We are a service company that builds its own ocean field equipment. We need an autonomous surface buoy with its own underwater winch, to measure plankton water above a mooring and report by satellite between ship visits.

1. Build five sets a year.
2. Work submerged at up to 300 m (IP68), with 350 m of rope travel.
3. Rise at 7 m/min or faster and haul down at 5 m/min or faster. The winch drive is rated at 120 W, from our 15.6 V lithium packs. Everything that the rope pulls on must carry 490 N.
4. Make 70 profiles of 150 m in a 0.3 m/s current on one set of batteries, over nine months.
5. Stay parked below with the power off. A wave that snatches the buoy must not break the rope.
6. Carry our fluorometer, 160 mm in diameter, 635 mm long and 24 kg, with its two optical heads in daylight. Shield the heads from a 300 N push from above. Also carry our 50 mm probes and 90 mm locator beacon.
7. Use our wet-mate connectors, thread 7/16-20 UNF, and fasten to the mooring by a 16 mm dee shackle that pulls 1,250 N.
8. Together weigh no more than 400 kg in air. For our van, keep the winch within 1.15 m across and 2.0 m high, and the buoy within 1.8 m long, 0.65 m wide and 1.6 m high as it stands on deck.
9. We lift the two units separately. If they cannot be parted, one hook must lift both: 3,600 N.
10. Cost under €60,000 a set to build, without the instruments.
11. We are a small machining and welding shop. There is no budget for moulds or dies, and two fitters do all the assembly.

## Design

**What the sea pulls on**

1. *Three load cases.* In normal work the buoy pulls up with 78 N, and the winch must beat that plus current. The rope's path must carry 490 N. In a stuck-latch recovery one hook carries 3.6 kN; I double it for a moving ship.

2. *The winch floats below and the buoy stays light.* A winch inside the buoy would put drum, drive and motor batteries into the waves, and into a body only 0.65 m wide. So the winch hangs between its own foam and the mooring, and the buoy rises by its own lift.

**Rope without wires**

3. *A 3.8 mm aramid rope with no conductor.* An 8 mm electrical cable would need about 15 layers on the same 200 mm core. It would grow to some 400 mm, past the 320 mm flanges, and need a slip ring. The thin rope fills 10.5 layers to 270 mm. Buoy and winch talk by acoustic modem, each on its own batteries.

4. *Laying it evenly.* Gears of 18 and 72 teeth with an idler turn a self-reversing screw of 16 mm lead. The carriage so moves 16 × 18/72 = 4 mm a drum turn, just over the rope's width. A solid bronze roller keeps slack turns down.

**A drive that holds when it sleeps**

5. *Worm gears, no brake.* A planetary reducer wastes less charge but needs a brake that holds without power. A 250:1 two-stage worm locks itself. The motor gives 0.52 N m, so the drum gets 0.52 × 250 × 0.38 = 49 N m. That pulls 49/0.102 = 480 N with the rope out, and 49/0.133 = 368 N wound in. Drag of 0.09 N m at the motor takes a sixth off both. The buoy's lift asks 78 × 0.133 = 10 N m.

6. *Snatch.* The reducer's limiter slips at 65 N m, which is 490 to 640 N in the rope. The rope breaks at 6.2 kN. The 18 mm shaft end bears 109 MPa at 65 N m, counting only the 14.5 mm circle under its keyway. 304 yields in shear near 115, so fatigue at the keyway is to be worked out. Each acetal drum bush sees at most 640/(20 × 25) = 1.3 MPa from the rope.

7. *Oil in the motor can.* A bladder keeps the oil at sea pressure, so the shaft seal separates two oils and holds back no 3 MPa.

**Coming home blind**

8. *A headed pin in a bell mouth.* The rope runs up through the docking pin and so draws it into the funnel at any heading. Two spring-closed pawls catch the head. A motor-driven cam opens them only while rope runs, so parking needs no power.

9. *A toggle and a swivel above the pin.* A rigid pin would pass the buoy's rocking into the pawls. Two crossed bolts let it roll and pitch, and a stem in acetal bushes lets it turn to the current behind its vane.

**Lift high, weight low**

10. *Foam, not hollow floats.* A hollow float must resist 3 MPa over its whole skin, and one leak loses it. The winch's 194 litres of foam, at about 250 kg/m³, lift 194 × 0.775 = 150 kgf. On the buoy, foam fills the space under the deck and the housings and fluorometer lie below it.

11. *Fluorometer through the bow.* It lies along the keel line, with its heads ahead of the fairing in daylight. Across the hull, 635 mm would nearly fill the width limit. A rod guard stands over the heads.

**Steel that we can afford**

12. *304 and zinc, not titanium.* The cost aim decides this. Frame tubes are welded shut, so only their protected outsides get wet. The pinch roller and its pins, which acetal cuts off from the anodes, are phosphor bronze.

13. *One housing section.* All four housings are 140 mm tube with a 132 mm bore; one is 610 mm long for the motor packs. The wall bears 3 × 70/4 = 53 MPa. One cap shape serves all, with three drilling patterns.

14. *Cables.* Moulded leads run along the frame under ties. The buoy's battery lead has one loose turn, so that either plug can be drawn off.

**Making five sets without moulds**

- Frames: bent and notched tube, laser-cut plate, TIG welds. Every closed tube needs a vent, plugged by a welded pin. The lifting hoop's ends are turned before it is bent, and a split sleeve fills them out in the bender's clamp.
- Drum flanges, cheeks and shelves: laser-cut, and folded where needed, with bend radii kept to 5 and 9 mm.
- Pins, caps, can and shafts: turned; the motor can's stator and bearing seats are cut in one chucking.
- Instrument and housing clamps: acetal profiled from plate, with straight walls.
- Gears: hobbed acetal.
- Floats: 50 mm foam sheets, routed and bonded; the beacon's small float is sawn.
- Fairing: laser-cut ASA, bent hot over a form.
- Bought: motor, reducer, reversing screw, load pin, connectors, packs, instruments.

**Putting it together and opening it again**

1. Weld the frames, leak-test each tube, close its vent.
2. Build each housing's stack on one cap, slide the tube over, shut the far cap, test under vacuum.
3. Build drum and level wind between two cheeks on the bench, with the drive outside one of them; wind on the rope and bolt the unit to the bed.
4. Fit the tension sensor, floats and latch.
5. On the buoy, fit housings and fluorometer, then floats, tank, vane, post and small instruments.
6. Trim in a tank, reeve the rope, dock under water.

For service, jack screws push caps off their seals. The fluorometer leaves forward once its lower clamps are loose. Arming plugs cut the controllers' supply.

**Check against the brief**

- Five a year without moulds or dies: met, beyond the benders' own tooling and a plain form for the fairing. Two fitters: served by bench-built units; hours to be tested.
- 300 m: to be pressure-tested. 350 m travel: met; the drum holds about 370 m.
- Speed: met by calculation only at a full 15.6 V. Rise is 7.7 to 10 m/min at 12 rpm; hauling is 5.6 to 7.4 m/min at 8.8 rpm. A tenth less voltage puts the slowest rise under 7; speed on loaded packs must be worked out.
- 120 W and 15.6 V: met; 0.52 N m at 2,200 rpm is 120 W.
- 490 N: to be tested. The first fixed sheave turns the rope by up to 105°, which puts 778 N on its axle, 35 mm off the plate. The nut's preload must hold that 27 N m. I trust this joint least in the rope's path. Keeping its 20 mm shoulder shut at 640 N takes 11.4 kN, or 196 MPa in the M10 stud: yield for 304. The stud must be thicker, or held at both ends.
- 70 profiles: to be tested. I estimate 144 Ah/1.8 Ah = 80. A 0.5 m/s current cuts it to about 53. The buoy's packs still need their sum: the fluorometer's gives at most 936/(70 × 20) = 0.67 h a profile.
- Nine months: zinc is estimated for a year; to be tested.
- Parking unpowered: met by worm and latch spring. Snatch: met for the rope; the sheave axle, once strengthened, is to be tested at 640 N.
- Instruments: met. Head guard: the rod bears 117 MPa at 300 N; the tray's 4 mm rim bears 300 × 271/(2 × 65 × 4²/6) = 235 MPa beside its bow window, past yield: missed. It must be stiffened, then tested. Nothing guards the heads from below; the buyer must say if a lower rod is wanted.
- Connectors: met. Shackle: met; the eye bears 1,250/(25 × 6) = 8 MPa.
- Mass: estimated at 363 kg of the 400, with the dense foam that 300 m needs; to be weighed.
- Size: met. The winch is 1,012 mm over its lugs and 1,802 high; the buoy is 1,626 × 575 × 1,442 mm on its skids.
- Separate lifts: the hoop bears less than when joined; the winch's lugs are to be worked out for leaning slings.
- Joined lift: to be proof-loaded. The hoop is of 26 mm solid bar. At double load I estimate 120 MPa in it, below two thirds of the 200 or so at which 304 bar yields; bar of 22 mm, like the frame's tubes, would bear 195. Below its shoulders, where it bears only some 50 MPa, it is turned to 22, so that it fits the rails. Tube of 22 mm takes over 40 mm below the rail's centre line, which saves the weight that the thicker bar adds, and passes the floats by 1 mm. The drive cannot lift the buoy in air and must never be asked to.
- Cost: not costed. 304 with zinc, one housing section, acetal clamps and a stock reducer serve it.

design.py (build123d, millimetres) builds the pieces and their assembly, and ends with product, the parts list, where each made piece names the folder of its shop programs. Part 1 of 5:

FILE: design.py
"""Profiling buoy with its underwater winch. The buoy rises on its own lift; the winch pays out, hauls in and latches it."""
import math
from collections import namedtuple

from build123d import *


# ---------------------------------------------------------------- stock and fits
THIN, THICK = 4, 6                      # stainless plate
BEND_R = {THIN: 5, THICK: 9}            # inside radius on the brake
EDGE_BREAK = 0.3                        # on the cut edges of plate; drawn square
FOAM_T = 50
TUBE_WALL, ROOT_GAP, EAR = 2, 0.1, 4    # a notched tube ends EAR short of the axis of the tube that it meets
VENT_D, VENT_PIN_L = 4, 8               # each tube's vent for welding, and the pin that is welded into it last
PITCH = {4: 0.7, 5: 0.8, 6: 1, 8: 1.25, 10: 1.5, 12: 1.75}
CLEAR = {4: 4.5, 5: 5.5, 6: 6.6, 8: 9, 10: 11}
PORT_D, PORT_PITCH = 11.11, 1.27        # 7/16-20 UNF, the thread of wet-mate bulkhead connectors
PLUG_TIP, INNER_TIP = 70, 22            # from a connector's seat to where the cable leaves its plug, outside and inside
BUSH_D, BUSH_BORE, BUSH_FLANGE_D, BUSH_FLANGE = 25, 20, 40, 5   # all polymer bushes

# ---------------------------------------------------------------- buoy: z from the rail's centre line, y from the hoop
RAIL_Z = 2712                           # docked, with the rope wound in
TUBE_D, BEAM, NOSE_Y, TAIL_Y = 22, 150, 420, -480
FRAME_DEPTH = 742                       # to the bottom rail
HOOP_SHOULDER, HOOP_RIDGE, SHOULDER_R, RIDGE_R = 55, 102, 45, 150
HOOP_D, HOOP_NECK, HOOP_JOINT = 26, 15, -40   # solid bar, turned to TUBE_D below its neck; tube below the joint
SLEEVE_D = {5: 8, 6: 10}                # welded through a tube, round a bolt that crosses it
FORE_POST_Y, AFT_POST_Y = 408, -452     # stanchions
DECK_Z, DECK_HALF, DECK_SEAM, DECK_AFT = -91, 138, 2, -400
FLOAT_NOSE_Y, FLOAT_SHEETS = 406, 5     # sheets under each deck
TRAY_Z = DECK_Z - (FLOAT_SHEETS + 1) * FOAM_T
TIE_X, TIE_Y = 105, (110, 340)
TIE_TOP = DECK_Z - FOAM_T + 19
BOSS_D, BOSS_H = 16, 36                 # each tie rod's boss in the tray
TIE_WAY, DRAIN_Y, DRAIN_D = (46, 22), 18, 8   # its slot through the foam is open past the washer and through the tray, so that it drains and can be hosed
FAIRING_T, FAIRING_EDGE_Y, FAIRING_INSET = 4, 398, 6
FAIRING_BOLTS, FAIRING_TIE_ANGLE, FAIRING_TIE_Z = (-50, -450, -690), 135, -19
WINDOW_Z, WINDOW_ANGLE, WINDOW_R = (-572, -388), 32, 25   # the fluorometer looks out through the fairing
TANK_D, TANK_WALL, TANK_Y, TANK_TOP = 200, 5, -515, 5
LID_T, LID_SPIGOT, TANK_SEAT_D, TANK_FOAM_D, TANK_SHEETS = 12, 10, 191, 186, 7
TANK_LENGTH = TANK_TOP - TRAY_Z - 2 * LID_T
VANE_T, VANE_TOP, VANE_TAIL, VANE_ROOT, VANE_FRONT = 10, 152, -930, -643, -270
VANE_BOLTS, STERN_ANODES = [(-690, -540), (-690, -705)], [(-685, -450), (-685, -625)]
STAY_BOLTS, STAY_SCREWS = [(-400, 28), (-364, 28)], [(-30, -525), (-30, -445)]
POST_D, POST_WALL, POST_X, POST_Y, POST_TOP, POST_FOOT = 60, 4, 56, -667, 257, -380
POST_CLAMPS, POST_CLAMP_SCREWS = (-160, -330), (-25, -54)
POST_TIE_Z, POST_TIE_HALF = 122, 14
FLOOD_HOLE_D, FLOOD_HOLES_Z = 20, range(40, 201, 40)   # in the post, which so empties as the buoy surfaces
NECK_D, NECK_H, RADOME_D, RADOME_TOP_D, RADOME_H = 62, 87, 100, 70, 168
LIGHT_AT = (52, -560)
BEACON_D, BEACON_Y, BEACON_TOP = 90, 227, 138
BEACON_X = BEAM + (TUBE_D + BEACON_D) / 2
CUP_D, CUP_H, CUP_FLOOR = 120, 80, 20
BLOCK_TOP, BLOCK_LENGTH, BLOCK_W, BLOCK_OUT, BLOCK_CHAMFER = 38, 280, 70, 100, 15
BLOCK_TIES = (-71, -200)
U_BOLT_D, U_BOLT_LEG, U_BOLT_THREAD = 6, 79, 20
GUARD_D, GUARD_R, GUARD_X, GUARD_Y, GUARD_ROOT = 12, 85, 240, 222, 140
PROBE_D, CLAMP_SPAN, CLAMP_HALF, CLAMP_T = 50, 45, 31, 30   # instruments beside a stanchion
CLAMP_BOLTS = (-TUBE_D / 2 - 8, CLAMP_SPAN + PROBE_D / 2 + 8)
MAST_ANGLE, MAST_TOP, MAST_FOOT, MAST_WALL, MAST_SCREW = 154, 132, -460, 4, 25   # the radiometer's tube
MAST_X = BEAM + CLAMP_SPAN * math.cos(math.radians(MAST_ANGLE))
MAST_Y = AFT_POST_Y + CLAMP_SPAN * math.sin(math.radians(MAST_ANGLE))
COLLAR_Z, COLLAR_T, COLLAR_ARM = -3, 22, 16
BEARER_Y, BEARER_W = (-400, -190, 190, 400), 40
FLUOROMETER_D, FLUOROMETER_L, FLUOROMETER_Y, FLUOROMETER_SADDLE = 160, 610, 30, 90   # its heads stand ahead of the bow, in daylight and clear flow
FLUOROMETER_BOLT, HEAD_SEAT = 123, (20.5, 12.5)   # the screws that close its clamps, and the counterbores of those that hang them
PILLAR_D, PILLAR_WALL, BOSS_WASHER = 14, 1.5, (20, 10.5, 2)   # the steel that these are tightened on
NOSE_GUARD_R, NOSE_GUARD_Y = 60, (505, 630)
SKID_Y, SKID_H, SKID_R, SKID_SPLAY = BEARER_Y[-1], 195, 60, 25
# Trim, in sea water and with the foam for 300 m: the buoy weighs 146 kg and lifts 8 kgf, with its centre of buoyancy 110 above its centre of gravity.
# It rides within 2 degrees of level on the rope, and on a slack rope the deck is awash. The winch weighs 217 kg and lifts 32 kgf.
BELLY_FLOAT, BELLY_Y, BELLY_SHEETS, WEIGHT_H = (320, 290), -225, 3, 10
YOKE_Z, YOKE_W, YOKE_FLAT = -813, 70, 45   # underside at the swivel
WEB_Y, WEB_TOP, WEB_DRAIN = 26, -750, (32, 12)   # the yoke's webs: inner faces, upper edge, and the place and size of their drains

# ---------------------------------------------------------------- pressure housings, two on the buoy and two on the winch
HOUSING_D, HOUSING_BORE, HOUSING_L, SEAT_D = 140, 132, 400, 134   # seats H8/f7
BATTERY_L = 610                         # the winch's battery housing holds two motor packs end to end
MOUTH_D, MOUTH_L = 136, 10.5            # wider than the O-rings, which so pass the screw holes uncut
TUBE_END_D, TUBE_END_L, TUBE_TAPER = 150, 34, 10   # the wall is left thick round the seals
CAP_D, CAP_FLANGE, CAP_PLUG, CAP_RECESS_D, CAP_FLOOR, CAP_SCREW_Z = 156, 8, 30, 100, 6, 7
GROOVES, GROOVE_W, GROOVE_D = (15, 22), 4.4, 128.6   # for 3.5 mm O-ring cord
CAP_SCREW_ANGLES, JACK_R, JACK_ANGLES, CAP_ANODE = (0, 120, 240), 71.5, (30, 210), (0, -56)
PORT_R, HEADER_R, PORT_ANGLES = 44, 50, range(30, 360, 60)   # 22 for the fingers between any two sleeves
SERVICE_ANGLES = (180, 90, 0)           # at a controller's far end: arming plug, data port, and antenna or latch
RODS = [(x, y) for x in (-28, 28) for y in (-48, 48)]
SPACER_D, SHORT_SPACER, LONG_SPACER, BOARD_D, BOARD_T, BOARD_WAY, BOARD_HOLE = 10, 10, 30, 124, 1.6, 14, 5.3
RACK_D, RACK_T, RACK_POCKET, RACK_NOTCH = 130, 12, 4, (58, 18)   # the notch, for leads: its centre and width
CELL_D, PACK_L = 34, 230                # DD cells, two end to end
SADDLE_H, SADDLE_T, SADDLE_BOLT, SPLIT = 80, 25, 88, 1
HOUSING_GAP = 110                       # from the hoop to each tube on the buoy

# ---------------------------------------------------------------- winch: z from its foot
CAGE_D, CAGE_WALL, CAGE_R, UPPER_RING_Z = 32, 3, 484, 1420
LEG = CAGE_R / math.sqrt(2)
LUG_H, LUG_W, LUG_EYE = 160, 44, 20     # for 12 mm shackles
BED_Z, SHELF_Z, PAN_HALF, PAN_LIP, PAN_ROOT = 380, 1300, 344, 40, LEG - CAGE_D / 2 - ROOT_GAP
EYE_Z = 140
WINCH_HOUSING_X, WINCH_HOUSING_Y, BATTERY_Y, WINCH_SADDLES = 230, 160, 290, (-145, 65)
MODEM_Y, MODEM_CLAMPS = 230, (-80, 80)
MAIN_FLOAT_D, MAIN_SHEETS, TOP_FLOAT_D, TOP_SHEETS, WELL_D = 910, 5, 790, 2, 250
WINCH_TIES = [(x, y) for x in (-117, 117) for y in (-117, 117)]   # hold the latch plate
CORNER_TIES = [(x, y) for x in (-295, 295) for y in (-295, 295)]   # take the floats' lift to the legs
DRUM_Y, DRUM_Z, CORE_D, CORE_WALL, CORE_W, FLANGE_D = -120, 560, 200, 4, 200, 320
ROPE_D, TRAVEL, LAYER, LAYERS, MAGNET_R = 3.8, 350000, 3.2, 11, 140   # the top layer is half full
WOUND_D = CORE_D + 2 * LAYERS * LAYER
ROPE_SLOT, ROPE_SLOT_EDGE = (44, 6), 1.5   # the rope's end leaves by this slot in a flange, whose edges are rounded
ROPE_CLAMP, ROPE_GROOVE, ROPE_CLAMP_SCREWS = (36, 34), 5, (-9, 9)
CHEEK_X, CHEEK_FOOT, FOOT_SCREW_X, FOOT_SCREWS = 128, 72, 90, (-145, -45, 65, 165)
END_PLAY = 0.6                          # at each bush
SHOULDER_X, BUSH_L, SHAFT_END_D = CHEEK_X - BUSH_FLANGE - END_PLAY, 20, 18
MODULE, PINION, IDLER, WHEEL, GEAR_W, GEAR_HUB, BACKLASH = 3, 18, 26, 72, 14, 13, 0.6
GEAR_LINE, LEAD, STROKE = 70, 16, 192   # degrees above +y; mm a turn of the level wind screw; 48 turns of rope to a layer
STUB_SHOULDER, STUB_D, AXLE_HOLE = 28, 12, 10.2
GEAR_X = -(CHEEK_X + THICK + STUB_SHOULDER + GEAR_W + 0.2)
SHROUD_SPAN, SHROUD_HALF, SHROUD_WALL, SHROUD_H, SHROUD_LID = (-50, 108), 60, 14, 55, 5   # the gear guard, along the line of the gears
SHROUD_SCREWS = [(s, side * (SHROUD_HALF - SHROUD_WALL / 2)) for s, side in ((10, -1), (-5, 1), (80, 1))]
CROSS_PIN_X = GEAR_X + GEAR_W + GEAR_HUB / 2
SHAFT_ENDS, KEY_X, KEY_L, KEY_W = (-177, 228), 192, 40, 6   # ISO 773 key for an 18 mm shaft
GUIDE_D, GUIDE_SPAN, CARRIAGE_W, CARRIAGE_H, FORK_W, NUT_D = 16, 94, 48, 52, 48, 40
PINCH_ARM, PINCH_D, PINCH_L = 150, 40, 162
REDUCER_SCREWS = [(y, z) for y in (-30, 30) for z in (-85, 63)]
WORM_X, WORM_Z, MOTOR_X, MOTOR_Y, MOTOR_Z = 58, -40, 83, -112, 10   # from the drum's axis on the right cheek
STAGES = (10, 25)
CAN_D, CAN_L, CAN_FLANGE_D, CAN_PCD, PILOT_D = 80, 83, 110, 96, 50
STATOR_D, STATOR_Z, STATOR_L, BEARINGS_Z = 60, 25, 36, (9, 69)
LIP_SEAL_D, LIP_SEAL_W, LIP_SEAL_Z = 24, 7, -1
MOTOR_CAP_T, MOTOR_PORT_R, MOTOR_SCREW_R, LEAD_ROOM = 22, 20.5, 35, (10, 22)   # the room for the leads' slack: width, depth
SHEAVE_D, SHEAVE_R, SHEAVES = 110, 50, [(90, -196), (50, -71)]   # SHEAVE_R: to the rope's centre, so that it bends round 26 of its diameters
KEEPER_R, KEEPER_ANGLES = SHEAVE_D / 2 + 1 + SPACER_D / 2, (30, 210)   # spacers on a screw keep slack rope in each groove
HANGER_Y, HANGER_L, HANGER_SPAN, HANGER_BOLTS = 35, 225, (-20, 160), [(-5, 75), (85, 75)]
LOAD_KEY_W, LOAD_KEY_R = 4, 9           # clocks the load pin
SHELF_WAY, SHELF_WAY_D, LATCH_WAY_D = (0, -85), 60, 24   # for cables, whose plugs pass before the split grommets go in
LEG_TIES, RAIL_TIES, RAIL_TIE_ANGLE = (600, 880, 1160), (-240, -320), 110   # cable ties
LATCH_Z = SHELF_Z + (MAIN_SHEETS + TOP_SHEETS) * FOAM_T + THICK   # top of the latch plate
SOCKET_H, CHANNEL_W, CHANNEL_DEPTH, PAWL_T, PAWL_LEAD = 59, 110, 8.8, 8, 7
FUNNEL_H, THROAT_H, BELL_R, BELL_ANGLE = 87, 8, 80, 75
LATCH_BOLTS = [(x, y) for x in (-30, 30) for y in (-66, 66)]
PIVOT_X, PIVOT_Y, SPRING_X, SPRING_L, SPRING_D, SPRING_WIRE = -62, 22, -100, 30, 15, 1.5
SPRING_FREE, SPRING_COILS = 38, 6
CAM_X, CAM_L, CAM_W, CAM_SCREWS = 65, 50, 20, (-28, 28)
PAWL_Z = LATCH_Z + SOCKET_H - CHANNEL_DEPTH + 0.1
PIN_Z, PIN_D, PIN_HEAD_H, PIN_NECK_D, PIN_COLLAR_D, PIN_CONE, ROPE_BORE = 20, 30, 28, 18, 55, 30, 9   # PIN_Z: its tip, above the latch plate
TOGGLE_W, TOGGLE_SPAN, TOGGLE_END, TONGUE_W, TONGUE_END, STEM_DROP = 40, 46, 14, 24, 12, 34
PIN_EYE = RAIL_Z + YOKE_Z - BUSH_FLANGE - STEM_DROP - TOGGLE_SPAN - LATCH_Z - PIN_Z
STEM_JOURNAL = THICK + 2 * BUSH_FLANGE + 0.8
SWITCH_Y, SWITCH_Z, LATCH_WAYS = -70, 42, [(48, -98), (-48, -98)]
TOP_TRANSDUCER_X, TRANSDUCER_SCREWS = 126, (-36, 36)   # close beside the funnel, inside the arc that the docked buoy's skids sweep at any heading

ON_BASE = (Align.CENTER, Align.CENTER, Align.MIN)
HANGING = (Align.CENTER, Align.CENTER, Align.MAX)
X, Y, Z = Vector(1, 0, 0), Vector(0, 1, 0), Vector(0, 0, 1)
Bore = namedtuple("Bore", "at along d depth tap pitch thread ream flat", defaults=(0, 0, 0, 0, False))


# ================================================================ drawing aids
def polar(r, angle):
    return r * math.cos(math.radians(angle)), r * math.sin(math.radians(angle))


def outline(corners, plane=Plane.XY):
    """A sketch through corners (u, v), or (u, v, radius) where they are rounded."""
    with BuildSketch(plane) as sketch:
        Polygon(*[c[:2] for c in corners], align=None)
        for u, v, radius in (c for c in corners if len(c) == 3):
            fillet(sketch.vertices().sort_by_distance((u, v))[0], radius)
    return sketch.sketch


def section(outside, inside=None):
    """Half the section of a turned piece; both lines are (radius, z) with z rising."""
    return outline(outside + (inside or [(0, outside[0][1]), (0, outside[-1][1])])[::-1], Plane.XZ)


def strip(line, t, plane):
    """The section of plate t thick, bent along this middle line."""
    points = [Vector(*p) for p in line]
    ways = [(b - a).normalized() for a, b in zip(points, points[1:])]
    sides = {1: [], -1: []}
    for point, before, after in zip(points, ways[:1] + ways, ways + ways[-1:]):
        turn, across = before.cross(after).Z, Z.cross(before + after) / (1 + before.dot(after))
        for side, corners in sides.items():
            corner = point + across * side * t / 2
            corners.append((corner.X, corner.Y, BEND_R[t] + t * (turn * side < 0)) if abs(turn) > 1e-6 else (corner.X, corner.Y))
    return outline(sides[-1] + sides[1][::-1], plane)


def ring(d, bore, plane=Plane.XY):
    with BuildSketch(plane) as sketch:
        Circle(d / 2)
        if bore:
            Circle(bore / 2, mode=Mode.SUBTRACT)
    return sketch.sketch


def tapped(at, along, d, thread, depth=None, pitch=None):
    pitch = pitch or PITCH[d]
    return Bore(at, along, round(d - pitch + 0.01, 1), depth or thread + 3 * pitch, d, pitch, thread)


def reamed(at, along, d, depth):
    return Bore(at, along, round(d - 0.2, 1), depth, ream=d)


def bush_seat(at, along):
    return Bore(at, along, BUSH_D - 0.5, THICK + 3, ream=BUSH_D)


def notch(at, along, d, end):
    """The fishmouth for a tube of d that crosses here, at the end that points this way."""
    return Bore(Vector(at) - along * d * 0.6 + end * (0.25 - ROOT_GAP), along, d + 0.5, d * 1.2, flat=True)


def vent(at, along):
    return Bore(at, along, VENT_D, 5)


def drill(holes):
    """Cuts these holes in the piece that is being built."""
    for hole in holes:
        r = hole.d / 2
        steps = [(hole.tap / 2, 0), (hole.tap / 2, hole.thread), (r, hole.thread)] if hole.tap else [(r, 0)]
        if hole.ream:
            steps = [(hole.ream / 2, 0), (hole.ream / 2, hole.depth - 1), (r, hole.depth - 1)]
        point = 0 if hole.flat else 0.6 * r
        mouth = Plane(hole.at, z_dir=hole.along)
        cutter = mouth * outline([(0, 0), *steps, (r, hole.depth), (0, hole.depth + point)], Plane.XZ)
        revolve(cutter, Axis(hole.at, hole.along), mode=Mode.SUBTRACT)


def cut_outs(holes=(), windows=(), radius=15):
    """Round holes (u, v, d) and windows (u0, u1, v0, v1) in the sketch that is being drawn."""
    for u, v, d in holes:
        with Locations((u, v)):
            Circle(d / 2, mode=Mode.SUBTRACT)
    for u0, u1, v0, v1 in windows:
        with Locations(((u0 + u1) / 2, (v0 + v1) / 2)):
            RectangleRounded(u1 - u0, v1 - v0, radius, mode=Mode.SUBTRACT)


def pipe_seat(d, bore, depth):
    """The line of a seat that is bored in a pipe's end, since the raw bore strays by over a millimetre."""
    return [(d / 2 + 0.5, 0), (d / 2, 0.5), (d / 2, depth), (bore / 2, depth + 1)]


def from_end(line, length):
    """The same line at the other end of a turned piece."""
    return [(r, length - z) for r, z in line[::-1]]


def plain_tube(d, bore, length):
    with BuildPart() as part:
        extrude(ring(d, bore), length)
    return part.part


def bent_u(half, leg, start, d, bore=0):
    """Tube or rod bent to a U: the legs lie along y at x = +-half, from start to leg."""
    with BuildPart() as part:
        with BuildLine() as path:
            Line((half, start), (half, leg))
            ThreePointArc((half, leg), (0, leg + half), (-half, leg))
            Line((-half, leg), (-half, start))
        sweep(ring(d, bore, Plane((half, start, 0), z_dir=Y)), path.wire())
    return part.part


def spin_outline(outside, inside=None, holes=()):
    with BuildPart() as part:
        revolve(section(outside, inside), Axis.Z)
        drill(holes)
    return part.part


# ================================================================ buoy frame: 304 tube and plate, TIG welded
# Every tube of both frames is welded shut and leak-tested, so that the sea wets only what the anodes reach. At 3 MPa the walls bear 17 MPa.
# A hook in the hoop can lift buoy and winch while they are latched. At twice their weight, as in a lift from a ship, the hoop bears 120 MPa and the yoke 100.
TUBE_BORE = TUBE_D - 2 * TUBE_WALL
U_BOLT_R = (BEACON_D + U_BOLT_D) / 2
BOW_NOTCHES = [notch((side * BEAM, 0, 0), -Z, TUBE_D, -Y) for side in (-1, 1)]
U_BOLT_YS = [BEACON_Y + side * U_BOLT_R for side in (-1, 1)]
FORE_BOW_HOLES = [Bore((BEAM + 12, y, 0), -X, SLEEVE_D[6] + 0.1, 25) for y in U_BOLT_YS]
BOW_VENT, CROSSBAR_VENT = vent((BEAM, 100, -TUBE_D / 2), Z), vent((0, 0, -TUBE_D / 2), Z)
UPRIGHT_VENT, SKID_VENT = vent((0, TUBE_D / 2, -500), -Y), vent((0, 0, TUBE_D / 2 - SKID_H), -Z)
CROSSBAR_HALF = BEAM - 8.5
CROSSBAR_NOTCHES = [notch((side * BEAM, 0, 0), way, TUBE_D, X * side) for side in (-1, 1) for way in (-Z, Y)]
STANCHION_NOTCHES = [notch((0, 0, 0), Y, TUBE_D, Z), notch((0, 0, -FRAME_DEPTH), Y, TUBE_D, -Z)]
STANCHION_HOLES = [Bore((12, 0, z), -X, SLEEVE_D[5] + 0.1, 25) for z in FAIRING_BOLTS]
HOOP_FOOT = -FRAME_DEPTH - TUBE_D / 2
STANCHIONS = [(x, y) for y in (FORE_POST_Y, AFT_POST_Y) for x in (-BEAM, BEAM)]
FORE_TIES, AFT_TIES = [[(x, side * y) for y in TIE_Y for x in (-TIE_X, TIE_X)] for side in (1, -1)]
TIES = FORE_TIES + AFT_TIES
DRAINS = [(x, y + side * DRAIN_Y, DRAIN_D) for x, y in TIES for side in (-1, 1)] + [(BEACON_X, BEACON_Y, 16)]   # beside the ties, and under the beacon's cup
TANK_SCREWS = [polar(70, angle) for angle in (30, 150, 270)]
CUP_SCREWS = [polar(35, angle) for angle in (0, 120, 240)]
STERN_X, STERN_Y, STERN_W, STERN_WINDOWS = -VANE_T / 2 - THICK, TAIL_Y - BEAM, 105, ((-135, -35), (-305, -185), (-420, -355))
SKID_NOTCHES = [notch((0, y, 0), Y, TUBE_D, Z) for y in (-SKID_Y, SKID_Y)]
VANE_SCREWS = [(POST_Y + y, z) for z in POST_CLAMPS for y in POST_CLAMP_SCREWS]
YOKE_X = BEAM - (TUBE_D + THICK) / 2
YOKE_LINE = [(-YOKE_X, TUBE_D - FRAME_DEPTH), (-YOKE_X, -FRAME_DEPTH - 20), (-YOKE_FLAT, YOKE_Z + THICK / 2),
             (YOKE_FLAT, YOKE_Z + THICK / 2), (YOKE_X, -FRAME_DEPTH - 20), (YOKE_X, TUBE_D - FRAME_DEPTH)]
YOKE_HOLES = [bush_seat((0, 0, YOKE_Z), Z)]
BOSS_HOLES = [tapped((0, 0, BOSS_H), -Z, 10, BOSS_H + 3)]


def bow(leg, holes=()):
    with BuildPart() as part:
        add(bent_u(BEAM, leg, EAR, TUBE_D, TUBE_BORE))
        drill([*BOW_NOTCHES, BOW_VENT, *holes])
    return part.part


def make_fore_bow():
    return bow(NOSE_Y, FORE_BOW_HOLES)


def make_bottom_bow():
    """The fore half of the bottom rail"""
    return bow(NOSE_Y)


def make_aft_bow():
    return bow(-TAIL_Y)


def make_hoop():
    """The lifting hoop, of solid bar. Its ends are turned before it is bent, to fit the rails."""
    with BuildPart() as part:
        with BuildLine(Plane.XZ) as path:
            FilletPolyline((BEAM, HOOP_JOINT), (BEAM, HOOP_SHOULDER), (0, HOOP_RIDGE), (-BEAM, HOOP_SHOULDER), (-BEAM, HOOP_JOINT), radius=(SHOULDER_R, RIDGE_R, SHOULDER_R))
        sweep(ring(HOOP_D, 0, Plane((BEAM, 0, HOOP_JOINT))), path.line)
        for x in (-BEAM, BEAM):
            add(Pos(x, 0) * spin_outline([(HOOP_D, HOOP_JOINT - 1), (HOOP_D, HOOP_NECK + HOOP_D - TUBE_D / 2)],
                                         [(TUBE_D / 2, HOOP_JOINT - 1), (TUBE_D / 2, HOOP_NECK)]), mode=Mode.SUBTRACT)
    return part.part


def make_hoop_leg():
    """A midship stanchion, butt-welded to the hoop"""
    with BuildPart() as part:
        extrude(ring(TUBE_D, TUBE_BORE, Plane.XY.offset(HOOP_FOOT)), HOOP_JOINT - HOOP_FOOT)
        drill([UPRIGHT_VENT])
    return part.part


def make_leg_cap():
    """Shuts the foot of a hoop's leg"""
    return plain_tube(TUBE_D, 0, THIN)


def make_rail_sleeve():
    return plain_tube(SLEEVE_D[6], CLEAR[6], TUBE_D)


def make_stanchion_sleeve():
    return plain_tube(SLEEVE_D[5], CLEAR[5], TUBE_D)


def make_crossbar():
    with BuildPart() as part:
        extrude(ring(TUBE_D, TUBE_BORE, Plane.YZ), CROSSBAR_HALF, both=True)
        drill([*CROSSBAR_NOTCHES, CROSSBAR_VENT])
    return part.part


def stanchion(holes=()):
    with BuildPart() as part:
        extrude(ring(TUBE_D, TUBE_BORE, Plane.XY.offset(EAR - FRAME_DEPTH)), FRAME_DEPTH - 2 * EAR)
        drill([*STANCHION_NOTCHES, UPRIGHT_VENT, *holes])
    return part.part


def make_stanchion():
    return stanchion(STANCHION_HOLES)


def make_aft_stanchion():
    return stanchion()


def make_tray():
    """Carries the floats, the tank and, on an ear, the beacon"""
    with BuildPart() as part:
        with BuildSketch():
            with Locations((0, (NOSE_Y + TAIL_Y) / 2)):
                SlotCenterToCenter(NOSE_Y - TAIL_Y, 2 * BEAM, rotation=90)
            with Locations((BEACON_X - CUP_D / 2, BEACON_Y)):
                SlotCenterToCenter(CUP_D, CUP_D)
            cut_outs([(x, y, TUBE_D + 2 * ROOT_GAP) for x, y in STANCHIONS + [(-BEAM, 0), (BEAM, 0)]])
            cut_outs([(x, y, BOSS_D + 2 * ROOT_GAP) for x, y in TIES] + DRAINS)
            cut_outs([(x, TANK_Y + y, CLEAR[6]) for x, y in TANK_SCREWS] + [(*LIGHT_AT, 40)])
            cut_outs([(BEACON_X + x, BEACON_Y + y, CLEAR[6]) for x, y in CUP_SCREWS])
            cut_outs([(MAST_X, MAST_Y, PROBE_D + 1)], [(-85, 85, *span) for span in ((-315, -135), (-85, 85), (135, 315), (365, 500))])
        extrude(amount=-THIN)
    return part.part


def make_tie_boss():
    """Welded into the tray, it anchors a tie rod and bonds it to the frame's anodes. The fore ones take the fluorometer's screws from below"""
    with BuildPart() as part:
        Cylinder(BOSS_D / 2, BOSS_H, align=ON_BASE)
        drill(BOSS_HOLES)
    return part.part


def make_bearer():
    """Spans the bottom rails under a saddle"""
    with BuildPart() as part:
        with BuildSketch():
            Rectangle(2 * BEAM - TUBE_D, BEARER_W)
            cut_outs([(side * SADDLE_BOLT, 0, CLEAR[8]) for side in (-1, 1)])
        extrude(amount=THICK)
    return part.part


def make_stern_plate():
    """Wraps the back of both rails, and carries vane and post"""
    top, foot = TUBE_D, -FRAME_DEPTH - TUBE_D
    with BuildPart() as part:
        with BuildSketch():
            add(outline([(STERN_Y, top, 4), (STERN_Y - STERN_W, top, 15), (STERN_Y - STERN_W, foot, 15), (STERN_Y, foot, 4)]))
            cut_outs([(STERN_Y, z, TUBE_D + 2 * ROOT_GAP) for z in (0, -FRAME_DEPTH)])
            cut_outs([(y, z, CLEAR[8]) for y, z in VANE_SCREWS + VANE_BOLTS + STERN_ANODES], [(STERN_Y - 85, STERN_Y - 20, *span) for span in STERN_WINDOWS])
        extrude(amount=THICK)
    return part.part


def make_stern_knee():
    """Welded for 95 along a rail and for 90 along the stern plate, it takes the vane's side load"""
    with BuildPart() as part:
        with BuildSketch():
            add(outline([(STERN_X, STERN_Y), (STERN_X, STERN_Y - 100), (-25, STERN_Y - 100, 8), (-107, STERN_Y + 15, 4), (-90, STERN_Y + 40)]))
            cut_outs([(0, TAIL_Y, 2 * (BEAM + ROOT_GAP) + TUBE_D)])
        extrude(amount=THICK)
    return part.part


def make_skid():
    """On deck the buoy stands on a splayed pair, with its docking pin swung aside"""
    with BuildPart() as part:
        with BuildLine(Plane.YZ) as path:
            FilletPolyline((SKID_Y, -EAR), (SKID_Y, -SKID_H), (-SKID_Y, -SKID_H), (-SKID_Y, -EAR), radius=SKID_R)
        sweep(ring(TUBE_D, TUBE_BORE, Plane((0, SKID_Y, -EAR))), path.line)
        drill([*SKID_NOTCHES, SKID_VENT])
    return part.part


def make_yoke():
    """Takes the rope's pull from the swivel to the hoop's legs"""
    with BuildPart() as part:
        extrude(strip(YOKE_LINE, THICK, Plane.XZ), YOKE_W / 2, both=True)
        drill(YOKE_HOLES)
    return part.part


def make_yoke_web():
    """A pair stands on the yoke, one each side of the swivel, and makes a channel of it"""
    (x0, z0), (x1, z1), inset = *YOKE_LINE[3:5], THICK / 2 + ROOT_GAP
    slope = math.atan2(z1 - z0, x1 - x0)
    half = [(x0 - inset * math.tan(slope / 2), z0 + inset, BEND_R[THICK]), (x1 - inset, z1 + inset * math.tan(math.pi / 4 - slope / 2), BEND_R[THICK]), (x1 - inset, WEB_TOP)]
    with BuildPart() as part:
        with BuildSketch():
            add(outline(half + [(-x, *rest) for x, *rest in half[::-1]]))
            cut_outs([(side * WEB_DRAIN[0], z0 + inset, WEB_DRAIN[1]) for side in (-1, 1)])
        extrude(amount=THIN)
    return part.part


def make_swivel_washer():
    """Under the swivel's nut"""
    return plain_tube(BUSH_FLANGE_D, CLEAR[10], THICK)


def make_beacon_guard():
    return bent_u(GUARD_R, 0, GUARD_ROOT - GUARD_X, GUARD_D)


def make_nose_guard():
    """Stands out over the fluorometer's heads"""
    return bent_u(NOSE_GUARD_R, NOSE_GUARD_Y[1], NOSE_GUARD_Y[0], GUARD_D)


def make_u_bolt():
    return bent_u(U_BOLT_R, 0, -U_BOLT_LEG, U_BOLT_D)


# ================================================================ buoy floats, fairing, tank and vane
TIE_HOLE, WASHER_D, NUT_WAY, DECK_SEAT_D, DECK_PLUG_T, DECK_PLUG_VENT = 14, 40, TIE_WAY[0], 50, 10, 8
DECK_PLUG = [(DECK_SEAT_D / 2 - 0.8, 0), (DECK_SEAT_D / 2 + 0.2, 1), (DECK_SEAT_D / 2 + 0.2, DECK_PLUG_T)]


def float_plan(fore):
    """Both floats are drawn from the seam outward."""
    end = [(DECK_HALF, FLOAT_NOSE_Y), (-DECK_HALF, FLOAT_NOSE_Y)] if fore else [(DECK_HALF, -DECK_AFT, 6), (-DECK_HALF, -DECK_AFT, 6)]
    with BuildSketch() as sketch:
        add(outline([(-DECK_HALF, DECK_SEAM, 6), (DECK_HALF, DECK_SEAM, 6), *end]))
        if fore:
            with Locations((0, FLOAT_NOSE_Y)):
                Circle(DECK_HALF)
    return sketch.sketch


def tie_ways(ties):
    with BuildSketch() as sketch:
        with Locations(*ties):
            SlotOverall(*TIE_WAY, rotation=90)
    return sketch.sketch


def float_layer(fore, deck):
    """The tie rods are fitted, tightened and drawn through the deck."""
    with BuildPart() as part:
        extrude(float_plan(fore), FOAM_T)
        if deck:
            with Locations(*[(x, y, FOAM_T) for x, y in FORE_TIES]):
                CounterBoreHole(NUT_WAY / 2, DECK_SEAT_D / 2, DECK_PLUG_T)
        else:
            extrude(tie_ways(FORE_TIES), FOAM_T, mode=Mode.SUBTRACT)
    return part.part


def make_fore_float_sheet():
    return float_layer(True, False)


def make_fore_deck():
    return float_layer(True, True)


def make_aft_float_sheet():
    return float_layer(False, False)


def make_aft_deck():
    return float_layer(False, True)


def make_belly_float():
    """Sheets under the tray, on the aft tie rods"""
    with BuildPart() as part:
        with BuildSketch():
            with Locations((0, BELLY_Y)):
                RectangleRounded(*BELLY_FLOAT, 20)
            add(tie_ways(AFT_TIES), mode=Mode.SUBTRACT)
        extrude(amount=FOAM_T)
    return part.part


def make_deck_plug():
    """Pushed in flush over a tie rod's nut, 0.4 tight in the foam; a hook in its vent draws it"""
    with BuildPart() as part:
        revolve(section(DECK_PLUG), Axis.Z)
        Hole(DECK_PLUG_VENT / 2)
    return part.part


def make_tie_washer():
    return plain_tube(WASHER_D, CLEAR[10], THIN)


FAIRING_R = BEAM + TUBE_D / 2
FAIRING_H, FAIRING_FOOT = FRAME_DEPTH - 2 * FAIRING_INSET, FAIRING_INSET - FRAME_DEPTH
FAIRING_TIE_WAY = Vector(*polar(1, FAIRING_TIE_ANGLE))
FAIRING_TIE_HOLE = Bore(FAIRING_TIE_WAY * (FAIRING_R - 1) + Z * (FAIRING_TIE_Z - FAIRING_FOOT), FAIRING_TIE_WAY, 7, FAIRING_T + 2)


def make_nose_fairing():
    """Drawn about the centre of the rail's nose, from its lower edge."""
    leg = NOSE_Y - FAIRING_EDGE_Y
    with BuildPart() as part:
        with BuildSketch():
            with Locations((0, -FAIRING_R)):
                SlotCenterToCenter(2 * FAIRING_R, 2 * (FAIRING_R + FAIRING_T), rotation=90)
                SlotCenterToCenter(2 * FAIRING_R, 2 * FAIRING_R, rotation=90, mode=Mode.SUBTRACT)
            split(bisect_by=Plane((0, -leg, 0), z_dir=Y))
        extrude(amount=FAIRING_H)
        with BuildSketch(Plane.YZ):
            with Locations(*[(FORE_POST_Y - NOSE_Y, z - FAIRING_FOOT) for z in FAIRING_BOLTS]):
                Circle(CLEAR[5] / 2)
        extrude(amount=2 * BEAM, both=True, mode=Mode.SUBTRACT)
        low, high = [z - FAIRING_FOOT for z in WINDOW_Z]
        window = outline([(BEAM, low), (2 * BEAM, low), (2 * BEAM, high), (BEAM, high)], Plane.XZ.rotated((0, 0, 90 - WINDOW_ANGLE)))
        revolve(window, Axis.Z, 2 * WINDOW_ANGLE, mode=Mode.SUBTRACT)
        fillet([edge for edge in part.edges(Select.LAST) if abs(edge.length - FAIRING_T) < 0.01], WINDOW_R)
        drill([FAIRING_TIE_HOLE])
    return part.part


TANK_BORE = TANK_D - 2 * TANK_WALL
LIGHT_SPOT = (LIGHT_AT[0], LIGHT_AT[1] - TANK_Y)
LID_SPIGOT_LINE = [(TANK_SEAT_D / 2 - 1.1, -LID_SPIGOT), (TANK_SEAT_D / 2 - 0.1, 1 - LID_SPIGOT), (TANK_SEAT_D / 2 - 0.1, 0), (TANK_D / 2, 0)]
TANK_LID = LID_SPIGOT_LINE + [(TANK_D / 2, LID_T, 10), (TANK_D / 2 - 12, LID_T)]
TANK_FLOOR = LID_SPIGOT_LINE + [(TANK_D / 2, LID_T - 1), (TANK_D / 2 - 1, LID_T)]
TANK_LID_HOLES = [tapped((*LIGHT_SPOT, LID_T), -Z, 24, 26, 30, 1.5), Bore((62, 30, LID_T), -Z, 8, 24),
                  *[tapped((x, y - TANK_Y, LID_T), -Z, 6, 14) for x, y in STAY_SCREWS]]
TANK_FLOOR_HOLES = [Bore((LIGHT_SPOT[0], -LIGHT_SPOT[1], LID_T), -Z, 25, 24), *[tapped((x, -y, LID_T), -Z, 6, 14) for x, y in TANK_SCREWS]]
TANK_SEAT = pipe_seat(TANK_SEAT_D, TANK_BORE, LID_SPIGOT + 1)


def make_tank_shell():
    """The stern's buoyancy tank: it guards a stack of foam, and floods round it, so that it bears no pressure. Its inside is"""
    with BuildPart() as part:
        revolve(section([(TANK_D / 2, 0), (TANK_D / 2, TANK_LENGTH)], TANK_SEAT + from_end(TANK_SEAT, TANK_LENGTH)), Axis.Z)
    return part.part


def make_tank_lid():
    with BuildPart() as part:
        revolve(section(TANK_LID), Axis.Z)
        drill(TANK_LID_HOLES)
    return part.part


def make_tank_floor():
    with BuildPart() as part:
        revolve(section(TANK_FLOOR), Axis.Z)
        drill(TANK_FLOOR_HOLES)
    return part.part


def make_tank_float():
    """The light sensor's cable runs down through the stack"""
    with BuildPart() as part:
        with BuildSketch():
            Circle(TANK_FOAM_D / 2)
            cut_outs([(*LIGHT_SPOT, 26)])
        extrude(amount=FOAM_T)
    return part.part


VANE_HOLES = ([(y, z, CLEAR[8]) for y, z in VANE_SCREWS + VANE_BOLTS + STAY_BOLTS] + [(y, z, 28) for y, z in STERN_ANODES]
              + [(POST_Y + side * (POST_TIE_HALF + 1), POST_TIE_Z, 9) for side in (-1, 1)])


def vane_plan():
    """Arches over the rail and the tank."""
    return outline([(VANE_TAIL, 100, 8), (VANE_TAIL, -670, 40), (-860, -FRAME_DEPTH, 40), (VANE_ROOT, -FRAME_DEPTH, 6), (VANE_ROOT, 16, 6),
                    (-610, 16, 6), (-596, TANK_TOP, 6), (DECK_AFT - 8, TANK_TOP, 6), (DECK_AFT - 8, DECK_Z + 2, 6), (VANE_FRONT, DECK_Z + 2, 6),
                    (VANE_FRONT, 45, 8), (-430, VANE_TOP, 8), (STERN_Y, VANE_TOP, 8)])


def make_vane():
    with BuildPart() as part:
        with BuildSketch():
            add(vane_plan())
            cut_outs(VANE_HOLES)
        extrude(amount=VANE_T)
    return part.part


STAY_SPAN, STAY_EDGE, STAY_TOP = (-540, -349), -45, 43
STAY_LINE = [(STAY_EDGE, TANK_TOP + THIN / 2), (-(VANE_T + THIN) / 2, TANK_TOP + THIN / 2), (-(VANE_T + THIN) / 2, STAY_TOP)]


def make_vane_stay():
    """An angle from the tank's lid to the vane's nose."""
    with BuildPart() as part:
        extrude(strip(STAY_LINE, THIN, Plane.XZ.offset(-STAY_SPAN[0])), STAY_SPAN[1] - STAY_SPAN[0], dir=Y)
        with BuildSketch(Plane.YZ.offset(-VANE_T / 2)):
            with Locations(*STAY_BOLTS):
                Circle(CLEAR[8] / 2)
        extrude(amount=-THIN, mode=Mode.SUBTRACT)
        with Locations(*[(x, y, TANK_TOP) for x, y in STAY_SCREWS]):
            Cylinder(CLEAR[6] / 2, THIN, align=ON_BASE, mode=Mode.SUBTRACT)
    return part.part


# ================================================================ antenna post, beacon mount, instrument clamps
POST_BORE, POST_SEAT_D, NECK_SPIGOT, NECK_PLUG_D, NECK_PLUG = POST_D - 2 * POST_WALL, 53, 40, 50, 25
POST_SEAT = from_end(pipe_seat(POST_SEAT_D, POST_BORE, NECK_SPIGOT + 1), POST_TOP - POST_FOOT)
NECK_SPIGOT_R, NECK_TOP, COAX_ROOM, ANTENNA_SCREWS, ANTENNA_FOOT = POST_SEAT_D / 2 - 0.1, NECK_H + NECK_PLUG, (26, 122), (-19.5, 19.5), 3
NECK = [(NECK_SPIGOT_R - 1, -NECK_SPIGOT), (NECK_SPIGOT_R, 1 - NECK_SPIGOT), (NECK_SPIGOT_R, 0), (NECK_D / 2, 0),
        (NECK_D / 2, NECK_H), (NECK_PLUG_D / 2 - 0.05, NECK_H), (NECK_PLUG_D / 2 - 0.05, NECK_TOP - 1), (NECK_PLUG_D / 2 - 1.05, NECK_TOP)]
# The connector is screwed in first, with its coax free to turn. The coax is then coupled to the antenna, and coils into its room as that is set down.
NECK_HOLES = [Bore((0, 0, NECK_TOP), -Z, *COAX_ROOM, flat=True), tapped((0, 0, -NECK_SPIGOT), Z, PORT_D, 16, 32, PORT_PITCH)]
NECK_SCREW_Z, NECK_SCREW_WAY = -20, Vector(*polar(1, 120))   # with this screw out, the sealed head lifts off and its plug is in reach
NECK_SCREW_HOLES = [tapped(NECK_SCREW_WAY * NECK_SPIGOT_R + Z * NECK_SCREW_Z, -NECK_SCREW_WAY, 4, 10), *[tapped((x, 0, NECK_TOP), -Z, 4, 11) for x in ANTENNA_SCREWS]]
POST_HOLES = [Bore(NECK_SCREW_WAY * POST_D / 2 + Z * (POST_TOP - POST_FOOT + NECK_SCREW_Z), -NECK_SCREW_WAY, CLEAR[4], 6),
              *[Bore((POST_D / 2, 0, z - POST_FOOT), -X, FLOOD_HOLE_D, 2 * POST_WALL) for z in FLOOD_HOLES_Z]]
RADOME = [(RADOME_D / 2 - 2, 0), (RADOME_D / 2, 2), (RADOME_D / 2, 52), (RADOME_TOP_D / 2, RADOME_H, 10), (RADOME_TOP_D / 2 - 12, RADOME_H)]
RADOME_INSIDE = [(NECK_PLUG_D / 2 + 1, 0), (NECK_PLUG_D / 2, 1), (NECK_PLUG_D / 2, NECK_PLUG + 3), (24, NECK_PLUG + 3), (24, 150), (0, 150), (0, RADOME_H)]
POST_REACH, POST_CLAMP_R, POST_EAR, SLIT = POST_X - VANE_T / 2, 40, (48, 14), 3
POST_CLAMP_HOLES = [*[tapped((-POST_REACH, y, SADDLE_T / 2), X, 8, 21, 23.5) for y in POST_CLAMP_SCREWS],
                    Bore((POST_EAR[0], -POST_EAR[1], SADDLE_T / 2), Y, CLEAR[6], 2 * POST_EAR[1] + 1)]
CUP = [(CUP_D / 2 - 1, 0), (CUP_D / 2, 1), (CUP_D / 2, CUP_H - 4), (CUP_D / 2 - 4, CUP_H)]
CUP_INSIDE = [(8, 0), (8, CUP_FLOOR), (BEACON_D / 2 + 0.2, CUP_FLOOR), (BEACON_D / 2 + 0.2, CUP_H - 2), (BEACON_D / 2 + 2.2, CUP_H)]
CUP_SCREW_Z = 50   # a screw there keeps the beacon down
CUP_HOLES = [tapped((x, y, 0), Z, 6, 13.5, 15.5) for x, y in CUP_SCREWS] + [tapped((CUP_D / 2, 0, CUP_SCREW_Z), -X, 6, 17, 18)]
BLOCK_BACK = [(BLOCK_OUT - BLOCK_CHAMFER, -BLOCK_W / 2), (BLOCK_OUT, BLOCK_CHAMFER - BLOCK_W / 2), (BLOCK_OUT, BLOCK_W / 2 - BLOCK_CHAMFER), (BLOCK_OUT - BLOCK_CHAMFER, BLOCK_W / 2)]
BLOCK_FACE, BLOCK_SLOT = 30, (53, 10)   # the slot clears the U-bolt: to this radius, so wide
MAST_BORE, MAST_SEAT_D, RADIOMETER_SPIGOT = PROBE_D - 2 * MAST_WALL, 43, 40
MAST_SEAT = from_end(pipe_seat(MAST_SEAT_D, MAST_BORE, RADIOMETER_SPIGOT + 1), MAST_TOP - MAST_FOOT)
MAST_HOLES = [Bore((-PROBE_D / 2, 0, MAST_TOP - MAST_FOOT - MAST_SCREW), X, CLEAR[4], 6)]
COLLAR_RAIL, COLLAR_BORE = (BEAM - MAST_X, -COLLAR_Z), PROBE_D + 0.2
CLAMP_HOLES = [Bore((x, CLAMP_HALF, CLAMP_T / 2), -Y, CLEAR[6], CLAMP_HALF) for x in CLAMP_BOLTS]
PROBE_SADDLE_HOLES = [tapped((x, SPLIT, CLAMP_T / 2), Y, 6, 21) for x in CLAMP_BOLTS]


def make_post():
    with BuildPart() as part:
        revolve(section([(POST_D / 2, 0), (POST_D / 2, POST_TOP - POST_FOOT)], [(POST_BORE / 2, 0)] + POST_SEAT), Axis.Z)
        drill(POST_HOLES)
    return part.part


def make_radome_neck():
    with BuildPart() as part:
        revolve(section(NECK), Axis.Z)
        drill(NECK_HOLES + NECK_SCREW_HOLES)
    return part.part


def make_radome():
    with BuildPart() as part:
        revolve(section(RADOME, RADOME_INSIDE), Axis.Z)
    return part.part


def post_clamp_plan():
    with BuildSketch() as sketch:
        Circle(POST_CLAMP_R)
        add(outline([(-POST_REACH, -64, 4), (-24, -64, 4), (0, -30), (0, 20), (-POST_REACH, 20, 4)]))
        add(outline([(20, -POST_EAR[1]), (POST_EAR[0] + 9, -POST_EAR[1], 4), (POST_EAR[0] + 9, POST_EAR[1], 4), (20, POST_EAR[1])]))
        fillet([v for v in sketch.vertices() if abs(v.center().length - POST_CLAMP_R) < 0.01], 6)
    return sketch.sketch


def make_post_clamp():
    """A slit collar on a foot, for the post and for the winch's modem"""
    with BuildPart() as part:
        extrude(post_clamp_plan(), SADDLE_T)
        Cylinder(POST_D / 2, SADDLE_T, align=ON_BASE, mode=Mode.SUBTRACT)
        Box(POST_D, SLIT, SADDLE_T, align=(Align.MIN, Align.CENTER, Align.MIN), mode=Mode.SUBTRACT)
        drill(POST_CLAMP_HOLES)
    return part.part


def make_beacon_cup():
    with BuildPart() as part:
        revolve(section(CUP, CUP_INSIDE), Axis.Z)
        drill(CUP_HOLES)
    return part.part


BLOCK_SECTION = [(BLOCK_FACE, -BLOCK_W / 2), *BLOCK_BACK, (BLOCK_FACE, BLOCK_W / 2)]


def make_beacon_float():
    """Cancels the beacon's weight in water. Drawn about the beacon's axis at rail height."""
    with BuildPart() as part:
        with BuildSketch(Plane.XY.offset(BLOCK_TOP)):
            add(outline(BLOCK_SECTION))
            Circle(BEACON_D / 2, mode=Mode.SUBTRACT)
        extrude(amount=-BLOCK_LENGTH)
        Box(2 * BLOCK_SLOT[0], BLOCK_W, BLOCK_SLOT[1], mode=Mode.SUBTRACT)
    return part.part


def make_radiometer_mast():
    with BuildPart() as part:
        revolve(section([(PROBE_D / 2, 0), (PROBE_D / 2, MAST_TOP - MAST_FOOT)], [(MAST_BORE / 2, 0)] + MAST_SEAT), Axis.Z)
        drill(MAST_HOLES)
    return part.part


def collar_plan():
    with BuildSketch() as sketch:
        Circle(PROBE_D / 2 + 6)
        add(outline([(0, -COLLAR_ARM), (COLLAR_RAIL[0] + 16, -COLLAR_ARM, 4), (COLLAR_RAIL[0] + 16, COLLAR_ARM, 4), (0, COLLAR_ARM)]))
        fillet([v for v in sketch.vertices() if abs(v.center().length - PROBE_D / 2 - 6) < 0.01], 6)
    return sketch.sketch


def collar_hook():
    with BuildSketch(Plane.XZ) as sketch:
        with Locations((COLLAR_RAIL[0], COLLAR_RAIL[1] - TUBE_D / 2)):
            SlotCenterToCenter(TUBE_D, TUBE_D + 0.2, rotation=90)
    return sketch.sketch


def make_mast_collar():
    """Cemented on the radiometer's mast, and hooked over the rail."""
    with BuildPart() as part:
        extrude(collar_plan(), COLLAR_T)
        Cylinder(COLLAR_BORE / 2, COLLAR_T, align=ON_BASE, mode=Mode.SUBTRACT)
        extrude(collar_hook(), PROBE_D, both=True, mode=Mode.SUBTRACT)
    return part.part


def probe_clamp_plan():
    a, b = CLAMP_BOLTS[0] - 8, CLAMP_BOLTS[1] + 8
    with BuildSketch() as sketch:
        add(outline([(a, SPLIT), (b, SPLIT), (b, CLAMP_HALF, 2), (a, CLAMP_HALF, 2)]))
        cut_outs([(0, 0, TUBE_D), (CLAMP_SPAN, 0, PROBE_D)])
    return sketch.sketch


def probe_half(holes):
    with BuildPart() as part:
        extrude(probe_clamp_plan(), CLAMP_T)
        drill(holes)
    return part.part


def make_probe_clamp():
    """With its saddle it squeezes a stanchion and an instrument side by side"""
    return probe_half(CLAMP_HOLES)


def make_probe_saddle():
    return probe_half(PROBE_SADDLE_HOLES)


def saddle_plan(d, height, bolt):
    with BuildSketch() as sketch:
        add(outline([(-bolt - 15, SPLIT), (bolt + 15, SPLIT), (bolt + 15, height, 3), (-bolt - 15, height, 3)]))
        cut_outs([(0, 0, d)])
    return sketch.sketch

def bolt_ways(height, bolt, d=CLEAR[8]):
    """Clearance holes through one half, drilled from both sides."""
    return [Bore((x, y, SADDLE_T / 2), way, d, height / 2 + 2) for x in (-bolt, bolt) for y, way in ((SPLIT, Y), (height, -Y))]


HOUSING_SADDLE, FLUOROMETER_CLAMP = (HOUSING_D, SADDLE_H, SADDLE_BOLT), (FLUOROMETER_D, FLUOROMETER_SADDLE, FLUOROMETER_BOLT)
SADDLE_HOLES, FLUOROMETER_CAP_HOLES = bolt_ways(SADDLE_H, SADDLE_BOLT), bolt_ways(FLUOROMETER_SADDLE, FLUOROMETER_BOLT)
SADDLE_CAP_HOLES, FLUOROMETER_HOLES = [[tapped((x, SPLIT, SADDLE_T / 2), Y, 8, depth) for x in (-bolt, bolt)] for bolt, depth in ((SADDLE_BOLT, 28), (FLUOROMETER_BOLT, 32))]
FLUOROMETER_HOLES += bolt_ways(FLUOROMETER_SADDLE, TIE_X, PILLAR_D + 0.5)
PILLAR_L = FLUOROMETER_SADDLE - SPLIT - HEAD_SEAT[1]
HEAD_SEATS = [Bore((x, SPLIT, SADDLE_T / 2), Y, *HEAD_SEAT, flat=True) for x in (-TIE_X, TIE_X)]


def saddle_half(sizes, holes):
    """Half of a split clamp"""
    with BuildPart() as part:
        extrude(saddle_plan(*sizes), SADDLE_T)
        drill(holes)
    return part.part


def make_housing_saddle():
    return saddle_half(HOUSING_SADDLE, SADDLE_HOLES)


def make_saddle_cap():
    return saddle_half(HOUSING_SADDLE, SADDLE_CAP_HOLES)


def make_fluorometer_saddle():
    """Hangs on two screws from the tray's bosses, and stays there while the fluorometer is changed."""
    return saddle_half(FLUOROMETER_CLAMP, HEAD_SEATS + FLUOROMETER_HOLES)


def make_saddle_pillar():
    return plain_tube(PILLAR_D, PILLAR_D - 2 * PILLAR_WALL, PILLAR_L)


def make_fluorometer_cap():
    return saddle_half(FLUOROMETER_CLAMP, FLUOROMETER_CAP_HOLES)


# ================================================================ pressure housings, for 3 MPa
SEAT_L = CAP_PLUG + 2
TUBE_MOUTH = [(MOUTH_D / 2 + 0.3, 0), (MOUTH_D / 2, 1), (MOUTH_D / 2, MOUTH_L), (SEAT_D / 2, MOUTH_L + 3.5), (SEAT_D / 2, SEAT_L), (HOUSING_BORE / 2, SEAT_L + 1)]
TUBE_END = [(TUBE_END_D / 2, 0), (TUBE_END_D / 2, TUBE_END_L), (HOUSING_D / 2, TUBE_END_L + TUBE_TAPER)]
PLUG_R, PLUG_STEP_R = SEAT_D / 2 - 0.03, MOUTH_D / 2 - 0.1
CAP_RIM = [(CAP_D / 2 - 1, -CAP_FLANGE), (CAP_D / 2, 1 - CAP_FLANGE), (CAP_D / 2, 0), (PLUG_STEP_R, 0), (PLUG_STEP_R, MOUTH_L - 0.3), (PLUG_R, MOUTH_L + 1)]
CAP_NOSE = [(PLUG_R, CAP_PLUG - 1.5), (PLUG_R - 0.8, CAP_PLUG)]
CAP_GROOVES = [p for z in GROOVES for p in ((PLUG_R, z), (GROOVE_D / 2, z), (GROOVE_D / 2, z + GROOVE_W), (PLUG_R, z + GROOVE_W))]
CAP_INSIDE = [(0, -CAP_FLANGE), (0, CAP_FLOOR), (CAP_RECESS_D / 2, CAP_FLOOR), (CAP_RECESS_D / 2, CAP_PLUG)]
PORTS, SERVICE_PORTS = [[(0, 0)] + [polar(PORT_R, a) for a in angles] for angles in (PORT_ANGLES, SERVICE_ANGLES)]
# On a board, which lies half a turn from its cap: the ports' headers at the rim of its face, and two on its back, for cards or pack and for the service cap
HEADERS, BACK_HEADERS = [polar(HEADER_R, a) for a in (0, *PORT_ANGLES)], [(-52, -9), (-52, 9)]
# Two M6 screws, run through the flange on to the tube's end, jack a cap off its O-rings.
CAP_HOLES = ([tapped((*polar(PLUG_STEP_R, a), CAP_SCREW_Z), -Vector(*polar(1, a)), 5, 10.5, 12.5) for a in CAP_SCREW_ANGLES]
             + [tapped((*polar(JACK_R, a), -CAP_FLANGE), Z, 6, CAP_FLANGE + 2) for a in JACK_ANGLES])
ROD_HOLES, ANODE_HOLE = [tapped((x, y, CAP_PLUG), -Z, 5, 11.5, 13.5) for x, y in RODS], tapped((*CAP_ANODE, -CAP_FLANGE), Z, 6, 14)
PORT_HOLES, SERVICE_HOLES = [[tapped((x, y, -CAP_FLANGE), Z, PORT_D, 17, 20, PORT_PITCH) for x, y in ports] for ports in (PORTS, SERVICE_PORTS)]
END_CAP_HOLES = PORT_HOLES[:1] + CAP_HOLES + ROD_HOLES + [ANODE_HOLE]
PORT_CAP_HOLES = PORT_HOLES + CAP_HOLES + ROD_HOLES
SERVICE_CAP_HOLES = SERVICE_HOLES + CAP_HOLES + [ANODE_HOLE]
PACK_SIZE = (3 * CELL_D, 2 * CELL_D)


def tube_holes(length):
    return [Bore((*polar(TUBE_END_D / 2, a), z), -Vector(*polar(1, a)), CLEAR[5], 10) for z in (CAP_SCREW_Z, length - CAP_SCREW_Z) for a in CAP_SCREW_ANGLES]


def pressure_tube(length):
    with BuildPart() as part:
        revolve(section(TUBE_END + from_end(TUBE_END, length), TUBE_MOUTH + from_end(TUBE_MOUTH, length)), Axis.Z)
        drill(tube_holes(length))
    return part.part


def make_housing_tube():
    return pressure_tube(HOUSING_L)


def make_battery_tube():
    """It would buckle at 10 MPa."""
    return pressure_tube(BATTERY_L)


def housing_cap(holes):
    with BuildPart() as part:
        revolve(section(CAP_RIM + CAP_GROOVES + CAP_NOSE, CAP_INSIDE), Axis.Z)
        drill(holes)
    return part.part


def make_end_cap():
    return housing_cap(END_CAP_HOLES)


def make_port_cap():
    return housing_cap(PORT_CAP_HOLES)


def make_service_cap():
    return housing_cap(SERVICE_CAP_HOLES)


def make_short_spacer():
    return plain_tube(SPACER_D, CLEAR[5], SHORT_SPACER)


def make_long_spacer():
    return plain_tube(SPACER_D, CLEAR[5], LONG_SPACER)


def rack_pocket():
    with BuildSketch() as sketch:
        RectangleRounded(PACK_SIZE[0] + 0.6, PACK_SIZE[1] + 0.6, CELL_D / 2)
    return sketch.sketch


def rack_window():
    with BuildSketch() as sketch:
        SlotOverall(84, 22)
    return sketch.sketch


def make_pack_rack():
    with BuildPart() as part:
        with BuildSketch():
            Circle(RACK_D / 2)
            add(rack_window(), mode=Mode.SUBTRACT)
            with Locations(*[(0, side * (RACK_NOTCH[0] + 10)) for side in (-1, 1)]):
                SlotCenterToCenter(20, RACK_NOTCH[1], rotation=90, mode=Mode.SUBTRACT)
            cut_outs([(x, y, CLEAR[5]) for x, y in RODS])
        extrude(amount=RACK_T)
        extrude(Plane.XY.offset(RACK_T) * rack_pocket(), -RACK_POCKET, mode=Mode.SUBTRACT)
    return part.part


def round_board():
    with BuildPart() as part:
        with BuildSketch():
            Circle(BOARD_D / 2)
            cut_outs([(x, y, BOARD_HOLE) for x, y in RODS])
        extrude(amount=BOARD_T)
    return part.part


def make_buoy_board():
    return round_board()


def make_winch_board():
    return round_board()


# ================================================================ winch cage and floats
CAGE_BORE, LOWER_RING_Z = CAGE_D - 2 * CAGE_WALL, CAGE_D / 2
LEG_L, LEG_EAR = UPPER_RING_Z - LOWER_RING_Z, 6
LEG_NOTCHES = [notch((0, 0, 0), Y, CAGE_D, -Z), notch((0, 0, LEG_L), Y, CAGE_D, Z)]
LEG_VENT, RING_VENT = vent((-CAGE_D / 2, 0, 150), X), vent((*polar(CAGE_R - CAGE_D / 2, 45), 0), Vector(*polar(1, 45)))
LEG_ANGLES, RING_ARC = (45, 135, 225, 315), 359.9
WINCH_SADDLE_BOLTS = [(side * WINCH_HOUSING_X + x, y) for side in (1, -1) for y in WINCH_SADDLES for x in (-SADDLE_BOLT, SADDLE_BOLT)]
FOOT_HOLES = [(side * FOOT_SCREW_X, DRUM_Y + y) for side in (1, -1) for y in FOOT_SCREWS]
MODEM_SCREWS = [(x, MODEM_Y + y) for x in MODEM_CLAMPS for y in POST_CLAMP_SCREWS]
BED_CUTS = ([(x, y, CLEAR[8]) for x, y in WINCH_SADDLE_BOLTS + MODEM_SCREWS] + [(x, y, CLEAR[6]) for x, y in FOOT_HOLES],
            [(*xs, *ys) for xs in ((165, 295), (-295, -165)) for ys in ((-295, -180), (-110, 30), (100, 300))])
SHELF_CUTS = ([(x, y, CLEAR[10]) for x, y in WINCH_TIES + CORNER_TIES] + [(x, y, CLEAR[8]) for x, y in HANGER_BOLTS] + [(0, 0, 40), (*SHELF_WAY, SHELF_WAY_D)],
              [(-160, 160, 200, 295), (-160, 160, -295, -200), (200, 295, -160, 160), (-295, -200, -160, 160)])
PAN_LINE = [(PAN_ROOT, -THIN / 2), (PAN_HALF - THIN / 2, -THIN / 2), (PAN_HALF - THIN / 2, -PAN_LIP)]
KEEL_DEPTH, KEEL_HALF, KEEL_ANODES = BED_Z - THIN - EYE_Z, PAN_HALF - THIN - ROOT_GAP, [(-150, -135), (150, -135)]
KEEL_HOLES = [bush_seat((0, -KEEL_DEPTH, THICK), -Z)]
